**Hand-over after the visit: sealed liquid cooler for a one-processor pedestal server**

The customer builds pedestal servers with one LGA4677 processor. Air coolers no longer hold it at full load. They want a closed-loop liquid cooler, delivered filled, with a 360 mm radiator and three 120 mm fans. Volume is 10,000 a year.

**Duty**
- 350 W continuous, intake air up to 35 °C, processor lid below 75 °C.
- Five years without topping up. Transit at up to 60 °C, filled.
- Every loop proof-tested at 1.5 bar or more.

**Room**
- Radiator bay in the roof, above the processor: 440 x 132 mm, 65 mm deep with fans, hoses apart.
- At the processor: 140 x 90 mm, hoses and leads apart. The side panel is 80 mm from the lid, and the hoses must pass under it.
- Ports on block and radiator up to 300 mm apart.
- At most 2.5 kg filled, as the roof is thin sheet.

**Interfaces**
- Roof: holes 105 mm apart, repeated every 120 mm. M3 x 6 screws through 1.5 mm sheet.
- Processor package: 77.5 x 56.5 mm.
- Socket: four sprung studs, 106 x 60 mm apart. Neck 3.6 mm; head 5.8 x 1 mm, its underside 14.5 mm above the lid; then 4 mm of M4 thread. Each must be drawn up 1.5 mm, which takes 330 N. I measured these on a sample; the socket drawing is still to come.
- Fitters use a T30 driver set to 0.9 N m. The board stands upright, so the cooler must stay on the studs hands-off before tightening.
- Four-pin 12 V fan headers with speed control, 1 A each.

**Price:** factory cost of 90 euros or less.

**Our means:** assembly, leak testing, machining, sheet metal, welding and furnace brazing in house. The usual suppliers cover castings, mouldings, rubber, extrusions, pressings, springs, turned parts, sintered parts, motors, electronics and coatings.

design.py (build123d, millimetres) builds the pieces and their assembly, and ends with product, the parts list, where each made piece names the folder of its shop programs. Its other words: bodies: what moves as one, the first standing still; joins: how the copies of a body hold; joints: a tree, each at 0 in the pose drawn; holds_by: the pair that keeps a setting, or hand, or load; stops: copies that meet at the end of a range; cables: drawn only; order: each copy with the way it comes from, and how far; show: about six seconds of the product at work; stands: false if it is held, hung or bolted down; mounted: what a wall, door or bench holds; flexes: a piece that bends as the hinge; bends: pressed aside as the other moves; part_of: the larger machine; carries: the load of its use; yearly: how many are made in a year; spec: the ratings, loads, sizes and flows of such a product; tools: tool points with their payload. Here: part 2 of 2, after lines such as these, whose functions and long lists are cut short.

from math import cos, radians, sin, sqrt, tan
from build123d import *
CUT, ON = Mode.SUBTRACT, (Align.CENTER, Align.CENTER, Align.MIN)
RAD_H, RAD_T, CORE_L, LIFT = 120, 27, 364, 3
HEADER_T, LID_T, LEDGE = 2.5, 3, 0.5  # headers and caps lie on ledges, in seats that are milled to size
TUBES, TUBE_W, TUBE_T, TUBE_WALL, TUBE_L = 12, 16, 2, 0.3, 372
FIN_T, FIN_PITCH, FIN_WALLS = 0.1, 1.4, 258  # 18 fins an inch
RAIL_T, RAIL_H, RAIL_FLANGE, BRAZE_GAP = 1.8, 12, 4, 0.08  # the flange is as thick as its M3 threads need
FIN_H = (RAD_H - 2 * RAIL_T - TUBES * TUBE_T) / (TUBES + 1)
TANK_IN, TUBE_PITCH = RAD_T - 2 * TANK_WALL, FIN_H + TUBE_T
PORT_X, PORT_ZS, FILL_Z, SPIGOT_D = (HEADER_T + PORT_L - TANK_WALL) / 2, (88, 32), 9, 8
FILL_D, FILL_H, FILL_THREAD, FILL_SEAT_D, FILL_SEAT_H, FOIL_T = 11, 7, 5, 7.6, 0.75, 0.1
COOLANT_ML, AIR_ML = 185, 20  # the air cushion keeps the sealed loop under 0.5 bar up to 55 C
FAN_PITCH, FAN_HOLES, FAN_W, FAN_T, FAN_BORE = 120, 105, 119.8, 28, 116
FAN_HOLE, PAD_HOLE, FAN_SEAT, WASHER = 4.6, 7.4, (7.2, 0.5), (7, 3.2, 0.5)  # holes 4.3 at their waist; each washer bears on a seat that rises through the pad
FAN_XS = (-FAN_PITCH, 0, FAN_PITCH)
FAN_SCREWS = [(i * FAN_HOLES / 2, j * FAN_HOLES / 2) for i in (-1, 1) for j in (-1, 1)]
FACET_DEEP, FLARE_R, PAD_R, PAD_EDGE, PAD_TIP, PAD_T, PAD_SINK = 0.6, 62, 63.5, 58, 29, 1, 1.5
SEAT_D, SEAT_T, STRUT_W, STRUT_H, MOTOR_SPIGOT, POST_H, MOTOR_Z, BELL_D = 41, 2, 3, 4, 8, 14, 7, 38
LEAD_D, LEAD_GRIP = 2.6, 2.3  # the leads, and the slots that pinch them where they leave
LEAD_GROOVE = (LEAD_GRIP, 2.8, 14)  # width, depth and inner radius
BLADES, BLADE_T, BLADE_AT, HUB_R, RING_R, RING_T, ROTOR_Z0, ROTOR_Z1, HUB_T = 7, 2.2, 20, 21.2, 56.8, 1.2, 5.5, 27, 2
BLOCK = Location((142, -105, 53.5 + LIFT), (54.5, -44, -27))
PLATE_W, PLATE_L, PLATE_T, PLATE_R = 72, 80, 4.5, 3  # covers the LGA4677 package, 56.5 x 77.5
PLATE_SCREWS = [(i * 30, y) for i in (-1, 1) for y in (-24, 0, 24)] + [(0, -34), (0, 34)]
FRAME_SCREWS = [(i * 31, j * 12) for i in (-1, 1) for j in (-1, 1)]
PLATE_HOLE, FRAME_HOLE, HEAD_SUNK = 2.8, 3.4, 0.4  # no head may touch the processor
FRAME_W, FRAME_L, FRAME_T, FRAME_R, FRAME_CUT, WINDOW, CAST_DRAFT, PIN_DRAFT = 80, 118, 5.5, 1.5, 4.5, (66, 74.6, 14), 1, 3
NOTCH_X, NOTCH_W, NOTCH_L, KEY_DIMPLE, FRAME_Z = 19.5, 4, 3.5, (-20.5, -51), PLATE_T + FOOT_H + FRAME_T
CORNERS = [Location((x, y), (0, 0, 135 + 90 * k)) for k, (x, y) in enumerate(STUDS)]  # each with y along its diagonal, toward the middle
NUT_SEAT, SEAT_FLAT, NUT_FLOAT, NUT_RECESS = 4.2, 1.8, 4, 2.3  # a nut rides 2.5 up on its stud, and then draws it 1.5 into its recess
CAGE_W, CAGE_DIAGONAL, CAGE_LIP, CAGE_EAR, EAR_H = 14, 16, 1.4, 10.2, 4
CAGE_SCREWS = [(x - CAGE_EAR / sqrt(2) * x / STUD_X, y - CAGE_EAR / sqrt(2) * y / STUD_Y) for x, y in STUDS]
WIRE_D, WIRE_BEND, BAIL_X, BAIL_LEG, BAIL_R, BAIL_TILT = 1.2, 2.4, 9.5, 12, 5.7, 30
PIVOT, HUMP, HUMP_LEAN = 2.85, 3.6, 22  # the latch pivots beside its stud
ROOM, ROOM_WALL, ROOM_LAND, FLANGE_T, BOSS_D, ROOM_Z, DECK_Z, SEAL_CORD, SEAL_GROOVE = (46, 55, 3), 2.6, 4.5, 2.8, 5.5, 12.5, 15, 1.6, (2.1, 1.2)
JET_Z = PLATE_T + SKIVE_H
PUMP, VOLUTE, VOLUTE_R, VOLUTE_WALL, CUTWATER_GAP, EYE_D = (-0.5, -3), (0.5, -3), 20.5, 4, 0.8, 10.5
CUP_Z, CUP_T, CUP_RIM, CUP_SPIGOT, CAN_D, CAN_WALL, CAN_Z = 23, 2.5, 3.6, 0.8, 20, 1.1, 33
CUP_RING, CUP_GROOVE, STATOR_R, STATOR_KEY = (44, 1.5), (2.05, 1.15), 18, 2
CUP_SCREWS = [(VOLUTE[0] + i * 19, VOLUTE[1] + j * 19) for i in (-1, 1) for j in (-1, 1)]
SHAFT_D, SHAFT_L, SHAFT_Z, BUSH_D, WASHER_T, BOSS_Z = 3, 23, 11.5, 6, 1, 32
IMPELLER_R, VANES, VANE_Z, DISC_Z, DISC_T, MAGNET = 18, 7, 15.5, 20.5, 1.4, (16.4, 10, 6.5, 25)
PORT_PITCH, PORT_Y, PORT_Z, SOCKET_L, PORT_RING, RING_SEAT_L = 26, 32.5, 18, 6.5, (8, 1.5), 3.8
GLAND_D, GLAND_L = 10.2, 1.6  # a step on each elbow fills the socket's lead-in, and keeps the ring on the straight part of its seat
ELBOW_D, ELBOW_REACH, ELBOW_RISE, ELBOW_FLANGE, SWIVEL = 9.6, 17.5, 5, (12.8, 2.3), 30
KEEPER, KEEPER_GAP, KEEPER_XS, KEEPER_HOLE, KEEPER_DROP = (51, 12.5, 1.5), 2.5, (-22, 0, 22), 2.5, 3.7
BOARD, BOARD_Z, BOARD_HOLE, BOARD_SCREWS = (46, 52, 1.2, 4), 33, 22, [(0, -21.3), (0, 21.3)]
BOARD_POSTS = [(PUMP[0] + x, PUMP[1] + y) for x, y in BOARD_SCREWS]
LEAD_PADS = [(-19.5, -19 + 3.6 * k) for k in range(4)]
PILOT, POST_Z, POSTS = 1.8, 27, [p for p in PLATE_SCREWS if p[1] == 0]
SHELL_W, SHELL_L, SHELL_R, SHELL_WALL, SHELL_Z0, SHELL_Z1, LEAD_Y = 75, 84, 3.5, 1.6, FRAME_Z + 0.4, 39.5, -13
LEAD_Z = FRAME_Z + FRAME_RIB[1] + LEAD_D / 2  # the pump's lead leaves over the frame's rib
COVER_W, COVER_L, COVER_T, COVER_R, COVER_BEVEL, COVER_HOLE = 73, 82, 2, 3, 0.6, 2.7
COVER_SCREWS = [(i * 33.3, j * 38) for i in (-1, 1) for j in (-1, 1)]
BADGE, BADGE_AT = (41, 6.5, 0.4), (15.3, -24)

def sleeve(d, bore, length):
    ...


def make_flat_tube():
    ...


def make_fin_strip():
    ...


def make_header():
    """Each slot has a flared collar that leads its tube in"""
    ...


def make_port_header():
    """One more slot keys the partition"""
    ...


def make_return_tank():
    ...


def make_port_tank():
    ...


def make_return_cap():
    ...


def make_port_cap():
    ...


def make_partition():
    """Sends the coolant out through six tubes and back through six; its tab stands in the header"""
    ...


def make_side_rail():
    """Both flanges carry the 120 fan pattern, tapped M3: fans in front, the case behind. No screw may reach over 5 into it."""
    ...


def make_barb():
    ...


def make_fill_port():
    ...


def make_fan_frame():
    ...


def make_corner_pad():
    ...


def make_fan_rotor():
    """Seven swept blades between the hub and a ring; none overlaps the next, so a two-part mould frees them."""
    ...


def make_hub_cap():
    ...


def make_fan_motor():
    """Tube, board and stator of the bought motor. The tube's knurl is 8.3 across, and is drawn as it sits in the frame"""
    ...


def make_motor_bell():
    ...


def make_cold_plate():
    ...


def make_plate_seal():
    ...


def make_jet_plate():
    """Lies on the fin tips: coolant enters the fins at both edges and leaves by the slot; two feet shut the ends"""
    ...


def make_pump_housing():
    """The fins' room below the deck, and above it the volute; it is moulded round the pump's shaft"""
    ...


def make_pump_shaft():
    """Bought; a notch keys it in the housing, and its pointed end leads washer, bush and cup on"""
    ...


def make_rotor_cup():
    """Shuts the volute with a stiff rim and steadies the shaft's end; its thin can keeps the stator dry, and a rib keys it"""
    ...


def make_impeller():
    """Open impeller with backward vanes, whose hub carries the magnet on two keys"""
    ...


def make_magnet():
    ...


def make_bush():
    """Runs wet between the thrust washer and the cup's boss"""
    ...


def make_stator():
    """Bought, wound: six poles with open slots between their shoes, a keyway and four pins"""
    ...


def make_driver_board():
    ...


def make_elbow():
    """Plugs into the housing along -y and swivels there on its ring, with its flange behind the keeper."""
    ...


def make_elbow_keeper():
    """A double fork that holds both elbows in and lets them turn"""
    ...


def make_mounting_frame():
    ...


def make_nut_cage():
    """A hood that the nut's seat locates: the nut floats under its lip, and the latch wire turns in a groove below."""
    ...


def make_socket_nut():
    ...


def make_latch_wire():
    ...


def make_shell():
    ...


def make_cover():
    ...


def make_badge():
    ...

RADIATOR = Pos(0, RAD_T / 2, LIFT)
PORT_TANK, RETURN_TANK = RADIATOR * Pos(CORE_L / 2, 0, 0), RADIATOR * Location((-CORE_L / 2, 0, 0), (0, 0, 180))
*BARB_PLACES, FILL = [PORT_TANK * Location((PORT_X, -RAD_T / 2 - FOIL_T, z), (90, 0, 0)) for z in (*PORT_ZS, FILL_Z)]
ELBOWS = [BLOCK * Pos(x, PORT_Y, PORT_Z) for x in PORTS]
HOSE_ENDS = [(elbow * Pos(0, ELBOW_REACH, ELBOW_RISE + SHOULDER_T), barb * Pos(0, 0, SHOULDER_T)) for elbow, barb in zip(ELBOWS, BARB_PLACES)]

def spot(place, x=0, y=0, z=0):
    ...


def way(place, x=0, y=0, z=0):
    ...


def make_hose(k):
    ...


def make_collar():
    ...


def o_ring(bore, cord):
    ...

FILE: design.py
def screw(d, length, head_d, head_h, drive="cross", tip=0.3):
    """A pan or button head screw; with head_h 0, a countersunk one."""
    r, rim = d / 2, head_d / 2
    with BuildPart() as p:
        with BuildSketch(Plane.XZ):
            with BuildLine():
                Polyline((0, head_h), (0, -length), (max(r - tip, 0.2), -length), (r, tip - length), (r, 0 if head_h else r - rim), (rim, 0))
                if head_h:
                    edge = head_h * (0.45 if drive == "cross" else 0.15)
                    Line((rim, 0), (rim, edge))
                    RadiusArc((rim, edge), (rim / 2, head_h), -rim)
                Line((rim / 2, head_h) if head_h else (rim, 0), (0, head_h))
            make_face()
        revolve(axis=Axis.Z)
        with BuildSketch(Plane.XY.offset(head_h)):
            if drive == "cross":
                with PolarLocations(0, 2, 0, 180):
                    Rectangle(0.9 * d, 0.25 * d)
            else:
                RegularPolygon(0.3 * d, 6, major_radius=False)
        extrude(amount=-0.4 * d, mode=CUT)
    return p.part

def make_lead_tie():
    """Drawn tight on the pump's lead inside the shell, so that a tug doesn't reach the board"""
    with BuildPart() as p:
        with BuildSketch(Plane.YZ):
            Circle(LEAD_D / 2 + 1)
            Rectangle(5.5, 3.5, align=(Align.MIN, Align.CENTER))
            Circle(LEAD_D / 2, mode=CUT)
        extrude(amount=2.5)
    return p.part


def make_plug():
    """Four-pin fan plug, 2.54 pitch"""
    with BuildPart() as p:
        Box(10.6, 12.8, 4.8, align=ON)
        with Locations((1.27, 0, 4.8)), GridLocations(6, 0, 2, 1):
            Box(0.8, 12.8, 1, align=ON)
        with Locations((0, 6.4, 2.4)), GridLocations(2.54, 0, 4, 1):
            Box(1.1, 12, 1.1, mode=CUT)
    return p.part


FANS = [Location((x, 0, LIFT + RAD_H / 2), (90, 0, 0)) for x in FAN_XS]
PUMP_AXIS = BLOCK * Pos(*PUMP)
CAGES = [BLOCK * Pos(0, 0, FRAME_Z) * corner for corner in CORNERS]
LATCHES = [cage * Pos(0, PIVOT, WIRE_D / 2) * Rot(BAIL_TILT, 0, 0) for cage in CAGES]
KEEPER_PLACE = BLOCK * Location((0, PORT_Y + KEEPER_GAP + KEEPER[2], PORT_Z), (90, 0, 0))
TIE = BLOCK * Pos(0.3 - WINDOW[0] / 2, LEAD_Y, LEAD_Z)
PLUGS = [Pos(x, 62, 0) for x in FAN_XS] + [Location((150, -42, 0), (0, 0, -20))]


def on_block(spots, z, turn=(0, 0, 0)):
    return [BLOCK * Location((x, y, z), turn) for x, y in spots]


if __name__ == "__main__":
    tube, fin, rail, barb, collar, plug = make_flat_tube(), make_fin_strip(), make_side_rail(), make_barb(), make_collar(), make_plug()
    frame, pad, rotor, cap, motor, bell = make_fan_frame(), make_corner_pad(), make_fan_rotor(), make_hub_cap(), make_fan_motor(), make_motor_bell()
    elbow, cage, nut, latch, port_cap, return_cap = make_elbow(), make_nut_cage(), make_socket_nut(), make_latch_wire(), make_port_cap(), make_return_cap()
    fan_screw, pump_screw, board_screw = screw(3, 32, 5.6, 2.4), screw(2.2, 9.5, 4.2, 1.8, tip=1.76), screw(2.2, 6.5, 4.2, 1.8, tip=1.76)
    plate_screw, frame_screw, cage_screw, cover_screw = screw(2.5, 10, 5, 0), screw(3, 10, 6.7, 0, "hex"), screw(2, 8, 4, 1.6), screw(2.5, 8, 4.7, 1.4, "hex")
    washer, foil, washer_z = sleeve(*WASHER), sleeve(FILL_D, SPIGOT_D, FOIL_T), FAN_T - PAD_SINK + FAN_SEAT[1]
    assembly = Compound(children=[
        *[RADIATOR * place * rail for place in (Pos(), Location((0, 0, RAD_H), (180, 0, 0)))],  # Side rail
        *[RADIATOR * Pos(-(FIN_WALLS - 1) * FIN_PITCH / 2, -TUBE_W / 2, RAIL_T + k * TUBE_PITCH) * fin for k in range(TUBES + 1)],  # Fin strip
        *[RADIATOR * Pos(0, 0, RAIL_T + FIN_H + TUBE_T / 2 + k * TUBE_PITCH) * tube for k in range(TUBES)],  # Flat tube
        PORT_TANK * Pos(0, 0, RAD_H / 2) * Plane.YZ.location * make_port_header(),  # Port header-1
        RETURN_TANK * Pos(0, 0, RAD_H / 2) * Plane.YZ.location * make_header(),  # Header-1
        PORT_TANK * make_port_tank(),  # Port tank-1
        RETURN_TANK * make_return_tank(),  # Return tank-1
        *[PORT_TANK * Pos(0, 0, z) * port_cap for z in (0, RAD_H - LID_T)],  # Port cap
        *[RETURN_TANK * Pos(0, 0, z) * return_cap for z in (0, RAD_H - LID_T)],  # Return cap
        PORT_TANK * Pos(0, 0, (RAD_H - HEADER_T) / 2) * make_partition(),  # Partition-1
        *[place * Pos(0, 0, -FOIL_T) * foil for place in (*BARB_PLACES, FILL)],  # Braze foil
        *[place * barb for place in BARB_PLACES],  # Barb
        FILL * make_fill_port(),  # Fill port-1
        FILL * Pos(0, 0, FILL_H - FILL_SEAT_H / 2) * o_ring(FILL_THREAD, 1),  # Fill ring-1
        FILL * Pos(0, 0, FILL_H) * screw(FILL_THREAD, 10, 9.5, 2.75, "hex"),  # Fill plug-1
        *[fan * frame for fan in FANS],  # Fan frame
        *[fan * Location((0, 0, FAN_T - PAD_SINK), (0, 0, 90 * k)) * pad for fan in FANS for k in range(4)],  # Corner pad
        *[fan * motor for fan in FANS],  # Fan motor
        *[fan * bell for fan in FANS],  # Motor bell
        *[fan * rotor for fan in FANS],  # Fan rotor
        *[fan * Pos(0, 0, ROTOR_Z1) * cap for fan in FANS],  # Hub cap
        *[fan * Pos(x, y, washer_z) * washer for fan in FANS for x, y in FAN_SCREWS],  # Fan washer
        *[fan * Pos(x, y, washer_z + WASHER[2]) * fan_screw for fan in FANS for x, y in FAN_SCREWS],  # Fan screw
        BLOCK * make_cold_plate(),  # Cold plate-1
        BLOCK * Pos(0, 0, PLATE_T + SEAL_GROOVE[1] / 2) * make_plate_seal(),  # Plate seal-1
        BLOCK * Pos(0, 0, JET_Z) * make_jet_plate(),  # Jet plate-1
        BLOCK * make_pump_housing(),  # Pump housing-1
        *[place * plate_screw for place in on_block(PLATE_SCREWS, HEAD_SUNK, (180, 0, 0))],  # Plate screw
        BLOCK * make_pump_shaft(),  # Pump shaft-1
        PUMP_AXIS * Pos(0, 0, DECK_Z) * sleeve(5.6, SHAFT_D + 0.1, WASHER_T),  # Thrust washer-1
        PUMP_AXIS * make_bush(),  # Bush-1
        PUMP_AXIS * make_impeller(),  # Impeller-1

        PUMP_AXIS * Pos(0, 0, MAGNET[3]) * make_magnet(),  # Magnet-1
        BLOCK * Pos(*VOLUTE, CUP_Z - CUP_GROOVE[1] / 2) * o_ring(*CUP_RING),  # Cup ring-1
        BLOCK * make_rotor_cup(),  # Rotor cup-1
        *[place * pump_screw for place in on_block(CUP_SCREWS, CUP_Z + CUP_RIM)],  # Cup screw
        PUMP_AXIS * Pos(0, 0, CUP_Z + CUP_T) * make_stator(),  # Pump stator-1
        PUMP_AXIS * Pos(0, 0, BOARD_Z) * make_driver_board(),  # Driver board-1
        *[place * board_screw for place in on_block(BOARD_POSTS, BOARD_Z + BOARD[2])],  # Board screw
        *[place * elbow for place in ELBOWS],  # Elbow
        *[place * Location((0, -(GLAND_L + RING_SEAT_L) / 2, 0), (90, 0, 0)) * o_ring(*PORT_RING) for place in ELBOWS],  # Elbow ring
        KEEPER_PLACE * make_elbow_keeper(),  # Elbow keeper-1
        *[KEEPER_PLACE * Location((x, 0, 0), (180, 0, 0)) * pump_screw for x in KEEPER_XS],  # Elbow screw
        BLOCK * Pos(0, 0, PLATE_T) * make_mounting_frame(),  # Mounting frame-1
        *[place * frame_screw for place in on_block(FRAME_SCREWS, HEAD_SUNK, (180, 0, 0))],  # Frame screw
        *[place * cage for place in CAGES],  # Nut cage
        *[place * Pos(0, 0, NUT_SEAT) * nut for place in CAGES],  # Socket nut
        *[place * latch for place in LATCHES],  # Latch wire
        *[place * cage_screw for place in on_block(CAGE_SCREWS, FRAME_Z + EAR_H)],  # Cage screw
        TIE * make_lead_tie(),  # Lead tie-1
        BLOCK * make_shell(),  # Shell-1
        *[place * pump_screw for place in on_block(POSTS, POST_Z + 2)],  # Shell screw
        BLOCK * Pos(0, 0, SHELL_Z1) * make_cover(),  # Cover-1
        BLOCK * Pos(*BADGE_AT, SHELL_Z1 + COVER_T) * make_badge(),  # Badge-1
        *[place * cover_screw for place in on_block(COVER_SCREWS, SHELL_Z1 + COVER_T)],  # Cover screw
        make_hose(0),  # Inlet hose-1
        make_hose(1),  # Outlet hose-1
        *[place * collar for ends in HOSE_ENDS for place in ends],  # Collar
        *[place * plug for place in PLUGS],  # Plug
    ])


def copies(name, count, first=1):
    return [f"{name}-{k}" for k in range(first, first + count)]


def made(name, material, finish, **more):
    return {name: {"folder": name.lower().replace(" ", "_"), "material": material, "finish": finish, **more}}


def forming_screw(name, d, length):
    return {"bought": f"thread-forming {name} screw {d} x {length}", "material": "stainless steel 304", "finish": "stainless steel",
            "threads": [{"male": True, "d": d, "pitch": -1, "from": [0, 0, 0], "to": [0, 0, -length]}]}


def put(names, direction, travel=40):
    return {"put": names if isinstance(names, list) else [names], "from": direction, "travel": travel}


def lead(points):
    return {"d": LEAD_D, "finish": "black rubber", "through": [["frame", at, heading] for at, heading in points]}


CLAD, PPS, STAINLESS = "aluminium 3003 brazing sheet", "PPS-GF40", {"material": "stainless steel 304", "finish": "stainless steel"}
EPDM = {"material": "rubber EPDM", "finish": "black rubber"}
MOTOR = {"bought": "brushless fan motor 12 V 6 W 3000 rpm, knurled tube, two ball bearings, PWM driver, for fan 120 x 28 128 CFM 41 Pa", "finish": "blackened steel", "grams": 35}
HOSE = {"bought": "EPDM hose 7 x 12.4 in polyester braid, 400 long", "material": "rubber EPDM", "finish": "#3a3b3e rubber", "flexible": True, "grams": 45}
HOSES = ("Inlet hose-1", "Outlet hose-1")
UP, DOWN, OUT, FRONT = way(BLOCK, z=1), way(BLOCK, z=-1), way(BLOCK, y=1), (0, -1, 0)

product = {
    "name": "360 mm server liquid cooler",
    "yearly": 10000,
    "pieces": {
        **made("Side rail", "aluminium 6063-T6", "black paint"),
        **made("Fin strip", CLAD, "black paint"),  # only its edges catch the radiator's paint
        **made("Flat tube", "aluminium 3003-H14", "black paint"),
        **made("Header", CLAD, "black paint"),
        **made("Port header", CLAD, "black paint"),
        **made("Port tank", "aluminium 6063-T6", "black paint"),
        **made("Return tank", "aluminium 6063-T6", "black paint"),
        **made("Port cap", CLAD, "black paint"),
        **made("Return cap", CLAD, "black paint"),
        **made("Partition", CLAD, "aluminium"),
        **made("Barb", "aluminium 6063-T6", "aluminium"),
        **made("Fill port", "aluminium 6063-T6", "black paint"),
        **made("Fan frame", "PBT-GF30 V0", "#202022 plastic"),
        **made("Corner pad", "rubber EPDM", "#19191a rubber"),
        **made("Fan rotor", "PBT-GF30 V0", "#7b7f8e plastic"),
        **made("Hub cap", "aluminium 1050-H14", "#7c7c80 anodised"),
        **made("Cold plate", "copper", "copper"),
        **made("Plate seal", "rubber EPDM", "black rubber"),
        **made("Jet plate", "rubber EPDM", "black rubber"),
        **made("Pump housing", PPS, "black plastic"),
        **made("Impeller", PPS, "black plastic"),
        **made("Rotor cup", PPS, "black plastic"),
        **made("Driver board", "FR4", "green plastic"),
        **made("Elbow", PPS, "black plastic"),
        **made("Elbow keeper", "stainless steel 304", "stainless steel"),
        **made("Mounting frame", "aluminium A380", "black paint"),
        **made("Nut cage", "PA6-GF30", "black plastic"),
        **made("Socket nut", "brass C260", "brass"),
        **made("Latch wire", "stainless spring steel 301", "stainless steel", flexible=True),
        **made("Shell", "PC-ABS V0", "black plastic"),
        **made("Cover", "aluminium 6063-T6", "#2b2b2d anodised"),
        **made("Badge", "aluminium 1050-H14", "aluminium"),
        **made("Collar", "aluminium 5052-H32", "black anodised", set=True),
        "Braze foil": {"bought": "AlSi12 brazing foil washer 8 x 11 x 0.1", "material": "aluminium 4047", "finish": "aluminium", "grams": 0.01},
        "Lead tie": {"bought": "cable tie 2.5 x 100, cut short", "material": "PA6", "finish": "black plastic", "grams": 0.1},
        "Fill ring": {"bought": "ORING 5x1", **EPDM},
        "Cup ring": {"bought": "ORING 44x1.5", **EPDM},
        "Elbow ring": {"bought": "ORING 8x1.5", **EPDM},
        "Fill plug": {"bought": "ISO7380 M5x10", **STAINLESS},
        "Fan screw": {"bought": "ISO7045 M3x32", **STAINLESS},  # fan, frame and cage screws go in with thread locker
        "Fan washer": {"bought": "ISO7089 M3", "finish": "blackened steel"},
        "Frame screw": {"bought": "ISO10642 M3x10", **STAINLESS},
        "Cage screw": {"bought": "ISO7045 M2x8", "finish": "blackened steel"},
        "Cup screw": {"bought": "TAPPING 2.2x9.5", **STAINLESS},
        "Elbow screw": {"bought": "TAPPING 2.2x9.5", **STAINLESS},
        "Shell screw": {"bought": "TAPPING 2.2x9.5", **STAINLESS},
        "Board screw": {"bought": "TAPPING 2.2x6.5", **STAINLESS},
        "Plate screw": forming_screw("countersunk", 2.5, 10),
        "Cover screw": forming_screw("button head", 2.5, 8),
        "Fan motor": MOTOR,
        "Motor bell": MOTOR,
        "Pump shaft": {"bought": "ground ceramic pump shaft 3 x 23, notched and chamfered", "material": "alumina ceramic", "finish": "white plastic", "grams": 0.7},
        "Thrust washer": {"bought": "ceramic thrust washer 3.1 x 5.6 x 1", "material": "alumina ceramic", "finish": "white plastic", "grams": 0.1},
        "Bush": {"bought": "graphite plain bearing 3 x 6 x 15.5", "material": "graphite", "finish": "dark grey plastic", "grams": 0.6},
        "Magnet": {"bought": "four-pole polar-anisotropic ferrite Y30 ring magnet 16.4 x 10 x 6.5 with a drive slot", "material": "ferrite", "finish": "dark grey plastic", "grams": 4},
        "Pump stator": {"bought": "wound three-phase pump motor stator 12 V 4 W 3000 rpm, M400-50A laminations, six coils of 210 turns of 0.14 wire in star, for 1.5 l/min at 0.15 bar",
                        "finish": "copper", "grams": 18},
        "Inlet hose": HOSE,
        "Outlet hose": HOSE,
        "Plug": {"bought": "four-pin PWM fan plug 2.54 mm", "material": "PA6", "finish": "black plastic", "grams": 1},
    },
    "bodies": {
        "frame": ["Side rail-1"],
        **{f"rotor {k}": [f"Fan rotor-{k}", f"Hub cap-{k}", f"Motor bell-{k}"] for k in (1, 2, 3)},
        "impeller": ["Impeller-1", "Magnet-1", "Bush-1"],
        **{f"elbow {k}": [f"Elbow-{k}", f"Collar-{2 * k - 1}"] for k in (1, 2)},
        **{f"nut {k}": [f"Socket nut-{k}"] for k in (1, 2, 3, 4)},
        **{f"latch {k}": [f"Latch wire-{k}"] for k in (1, 2, 3, 4)},
    },
    "joins": [
        *[[f"Fin strip-{k + i}", f"Flat tube-{k}", "braze"] for k in range(1, TUBES + 1) for i in (0, 1)],
        *[[other, header, "braze"] for other in (*copies("Flat tube", TUBES), *copies("Side rail", 2)) for header in ("Port header-1", "Header-1")],
        ["Side rail-1", "Fin strip-1", "braze"], ["Side rail-2", f"Fin strip-{TUBES + 1}", "braze"],
        *[["Port tank-1", other, "braze"] for other in ("Port header-1", *copies("Port cap", 2), "Partition-1", *copies("Barb", 2), "Fill port-1")],
        *[["Return tank-1", other, "braze"] for other in ("Header-1", *copies("Return cap", 2))],
        *[["Port header-1", other, "braze"] for other in (*copies("Port cap", 2), "Partition-1")],
        *[["Header-1", other, "braze"] for other in copies("Return cap", 2)],
        *[[f"Corner pad-{k + 1}", f"Fan frame-{k // 4 + 1}", "glue"] for k in range(12)],
        *[[f"{a}-{k}", f"{b}-{k}", how] for k in (1, 2, 3)
          for a, b, how in (("Fan motor", "Fan frame", "press"), ("Motor bell", "Fan rotor", "glue"), ("Hub cap", "Fan rotor", "glue"))],
        ["Pump housing-1", "Pump shaft-1", "overmould"], ["Impeller-1", "Bush-1", "overmould"], ["Magnet-1", "Impeller-1", "glue"],
        ["Pump stator-1", "Rotor cup-1", "glue"], ["Pump stator-1", "Driver board-1", "solder"], ["Badge-1", "Cover-1", "glue"],
        *[[f"Collar-{k + 1}", HOSES[k // 2], "crimp"] for k in range(4)],
        *[[hose, f"{end}-{k + 1}", "press"] for k, hose in enumerate(HOSES) for end in ("Elbow", "Barb")],  # stretched over barbs
    ],
    "joints": [
        *[{"name": f"fan {k}", "type": "hinge", "on": "frame", "moves": f"rotor {k}", "at": spot(fan, z=MOTOR_Z), "axis": FRONT} for k, fan in enumerate(FANS, 1)],
        {"name": "pump", "type": "hinge", "on": "frame", "moves": "impeller", "at": spot(PUMP_AXIS, z=DISC_Z), "axis": UP},
        # Each elbow swivels, bending its hose, until that meets the other collar or its own collar a cage; its ring's friction keeps it there
        *[{"name": f"elbow {k}", "type": "hinge", "on": "frame", "moves": f"elbow {k}", "at": place.position, "axis": way(place, y=2 * k - 3),
           "range": [-SWIVEL, SWIVEL], "holds_by": [f"Elbow ring-{k}", f"Elbow-{k}"], "flexes": HOSES[k - 1]} for k, place in enumerate(ELBOWS, 1)],
        # Each nut turns and floats in its cage; on the socket it runs down a sprung stud's thread
        *[{"name": f"nut {k}", "type": "turn-slide", "on": "frame", "moves": f"nut {k}", "at": spot(cage, z=NUT_SEAT), "axis": UP,
           "range": [0, NUT_FLOAT]} for k, cage in enumerate(CAGES, 1)],
        # Each latch is shut at 0 and open upright; the sprung bail clicks over the ridges of the cage's cheeks
        *[{"name": f"latch {k}", "type": "hinge", "on": "frame", "moves": f"latch {k}", "at": place.position, "axis": way(place, x=-1),
           "range": [0, BAIL_TILT], "holds_by": [f"Latch wire-{k}", f"Nut cage-{k}"]} for k, place in enumerate(LATCHES, 1)],
    ],
    "stops": [
        *[{"joint": f"latch {k}", "at": at, "between": [f"Latch wire-{k}", f"Nut cage-{k}"]} for k in (1, 2, 3, 4) for at in (0, BAIL_TILT)],
        *[{"joint": f"nut {k}.slide", "at": at, "between": [f"Socket nut-{k}", other]}
          for k in (1, 2, 3, 4) for at, other in ((0, "Mounting frame-1"), (NUT_FLOAT, f"Nut cage-{k}"))],
    ],
    "bends": [[f"Latch wire-{k}", f"Nut cage-{k}"] for k in (1, 2, 3, 4)],
    "cables": [  # four-core leads (ground, 12 V, speed, PWM), 400 long and drawn short as one cord
        *[lead([(spot(fan, 0, -LEAD_GROOVE[2] - 1.5, MOTOR_Z), (0, 1, 0)), (spot(fan, 0, -22, 1.4), (0, 0, -1)), (spot(fan, 0, -58, 1.4), (0, 0, -1)),
                ((x, 6, LEAD_D / 2), (0, 1, 0)), (spot(plug, 0, -6.4, 2.4), (0, 1, 0))]) for fan, x, plug in zip(FANS, FAN_XS, PLUGS)],
        lead([(spot(PUMP_AXIS, *LEAD_PADS[2], BOARD_Z), DOWN), (TIE.position, way(BLOCK, x=-1)), (spot(BLOCK, -SHELL_W / 2, LEAD_Y, LEAD_Z - 4), DOWN),
              (spot(BLOCK, -39.5, LEAD_Y, FRAME_Z + 3), way(BLOCK, -1, 0, -1)), (spot(BLOCK, -42, LEAD_Y, 3), DOWN), (spot(PLUGS[3], 0, -6.4, 2.4), way(PLUGS[3], y=1))]),
    ],
    "order": [
        {"group": "radiator", "steps": [
            {"put": ["Side rail-1"]},
            *[put(f"{name}-{k}", (0, 0, 1)) for k in range(1, TUBES + 2) for name in ("Fin strip", "Flat tube")][:-1],
            put("Side rail-2", (0, 0, 1)), put("Port header-1", (1, 0, 0)), put("Header-1", (-1, 0, 0)),
            put("Partition-1", (1, 0, 0)), put("Port tank-1", (1, 0, 0)), put("Return tank-1", (-1, 0, 0)),
            put(["Port cap-1", "Return cap-1"], (0, 0, -1)), put(["Port cap-2", "Return cap-2"], (0, 0, 1)),  # the furnace's frame holds them on their ledges
            put(copies("Braze foil", 3), FRONT), put([*copies("Barb", 2), "Fill port-1"], FRONT)]},
        {"put": ["@radiator"]},
        # The collars ride on the hoses as these are pushed on, and are crimped on the bare radiator and the loose elbows
        put(["Collar-2", "Collar-4"], FRONT), put("Inlet hose-1", FRONT), put("Outlet hose-1", FRONT),
        put(["Collar-1", "Collar-3"], DOWN), put(copies("Elbow", 2), DOWN), put(copies("Elbow ring", 2), -OUT, 10),
        {"group": "impeller", "steps": [{"put": ["Bush-1"]}, put("Impeller-1", UP), put("Magnet-1", UP)]},
        {"group": "block", "steps": [
            {"put": ["Pump shaft-1"]}, put("Pump housing-1", DOWN), put("Thrust washer-1", UP), put("@impeller", UP),
            put("Cup ring-1", UP), put("Rotor cup-1", UP), put(copies("Cup screw", 4), UP),
            put("Pump stator-1", UP), put("Driver board-1", UP), put(copies("Board screw", 2), UP),
            put("Jet plate-1", DOWN), put("Plate seal-1", DOWN), put("Cold plate-1", DOWN), put(copies("Plate screw", 8), DOWN),
            put("Mounting frame-1", UP), put(copies("Frame screw", 4), DOWN), put("Lead tie-1", UP)]},
        put("@block", -OUT, 20), put("Elbow keeper-1", UP, 20), put(copies("Elbow screw", 3), OUT, 20),
        # The loop is tested with air at 2 bar, evacuated, dosed with COOLANT_ML of inhibited PG25, and plugged over its air cushion
        put("Fill ring-1", FRONT, 15), put("Fill plug-1", FRONT, 15),
        *[step for k in (1, 2, 3, 4) for step in (
            {"group": f"corner {k}", "steps": [{"put": [f"Nut cage-{k}"]}, put(f"Socket nut-{k}", DOWN), put(f"Latch wire-{k}", DOWN)]}, put(f"@corner {k}", UP))],
        put(copies("Cage screw", 4), UP),
        put("Shell-1", UP), put(copies("Shell screw", 2), UP), put("Cover-1", UP), put(copies("Cover screw", 4), UP), put("Badge-1", UP),
        *[step for k in (1, 2, 3) for step in (
            {"group": f"fan {k}", "steps": [{"put": [f"Fan frame-{k}"]}, put([f"Fan motor-{k}", f"Motor bell-{k}"], FRONT), put(f"Fan rotor-{k}", FRONT),
                                            put(f"Hub cap-{k}", FRONT), put(copies("Corner pad", 4, 4 * k - 3), FRONT)]},
            put(f"@fan {k}", (0, 0, 1), 180), put(copies("Fan washer", 4, 4 * k - 3), FRONT), put(copies("Fan screw", 4, 4 * k - 3), FRONT))],
        put(copies("Plug", 4), (0, 0, 1), 10),  # the plugs come on their leads
    ],
    "show": [
        {"move": {f"latch {k}": BAIL_TILT for k in (1, 2, 3, 4)}, "seconds": 0.5},
        {"move": {f"nut {k}.slide": 2.5 for k in (1, 2, 3, 4)}, "seconds": 0.5},
        {"move": {f"latch {k}": 0 for k in (1, 2, 3, 4)}, "seconds": 0.5},
        {"move": {f"nut {k}.{how}": to for k in (1, 2, 3, 4) for how, to in (("slide", 0), ("turn", -1290))}, "seconds": 1.2},
        {"move": {"fan 1": 1800, "fan 2": 1800, "fan 3": 1800, "pump": 1800}, "seconds": 3.5, "steady": True},
    ],
    "stands": False,
    "mounted": ["Side rail-1", "Side rail-2", "Cold plate-1"],  # the case holds the rails; the studs pull the plate onto the processor by the nuts
    "carries": [{"on": copies("Socket nut", 4), "newtons": 1320, "way": DOWN}],
    "part_of": "server",
    "spec": {
        "volts": 12, "watts": 22,
        "mates": [["Fan frame-1", "fan 120"]],
        "swap": {"pull": UP, "grip": "Shell-1", "release": "latch 1", "tools": True, "undo": copies("Socket nut", 4)},  # all four latches open, and the radiator comes out with it
        "air": {"in": FRONT, "watts": 350, "rise": 10},
        "loop": {"of": "PG25", "lpm": 1.5, "bar": 0.5, "fill_ml": COOLANT_ML, "air_ml": AIR_ML},
        # The block's and the radiator's share of one sealed loop, which has no mouths
        "flows": [{"of": "PG25", "bar": 0.5, "lpm": 1.5, "in": spot(ELBOWS[0], y=8), "out": spot(ELBOWS[1], y=8)},
                  {"of": "PG25", "bar": 0.5, "lpm": 1.5, "in": spot(BARB_PLACES[1], z=5), "out": spot(BARB_PLACES[0], z=5)}],
        "loads": [{"in": "Pump housing-1", "bar": 2}, {"in": "Port tank-1", "bar": 2}],
    },
}
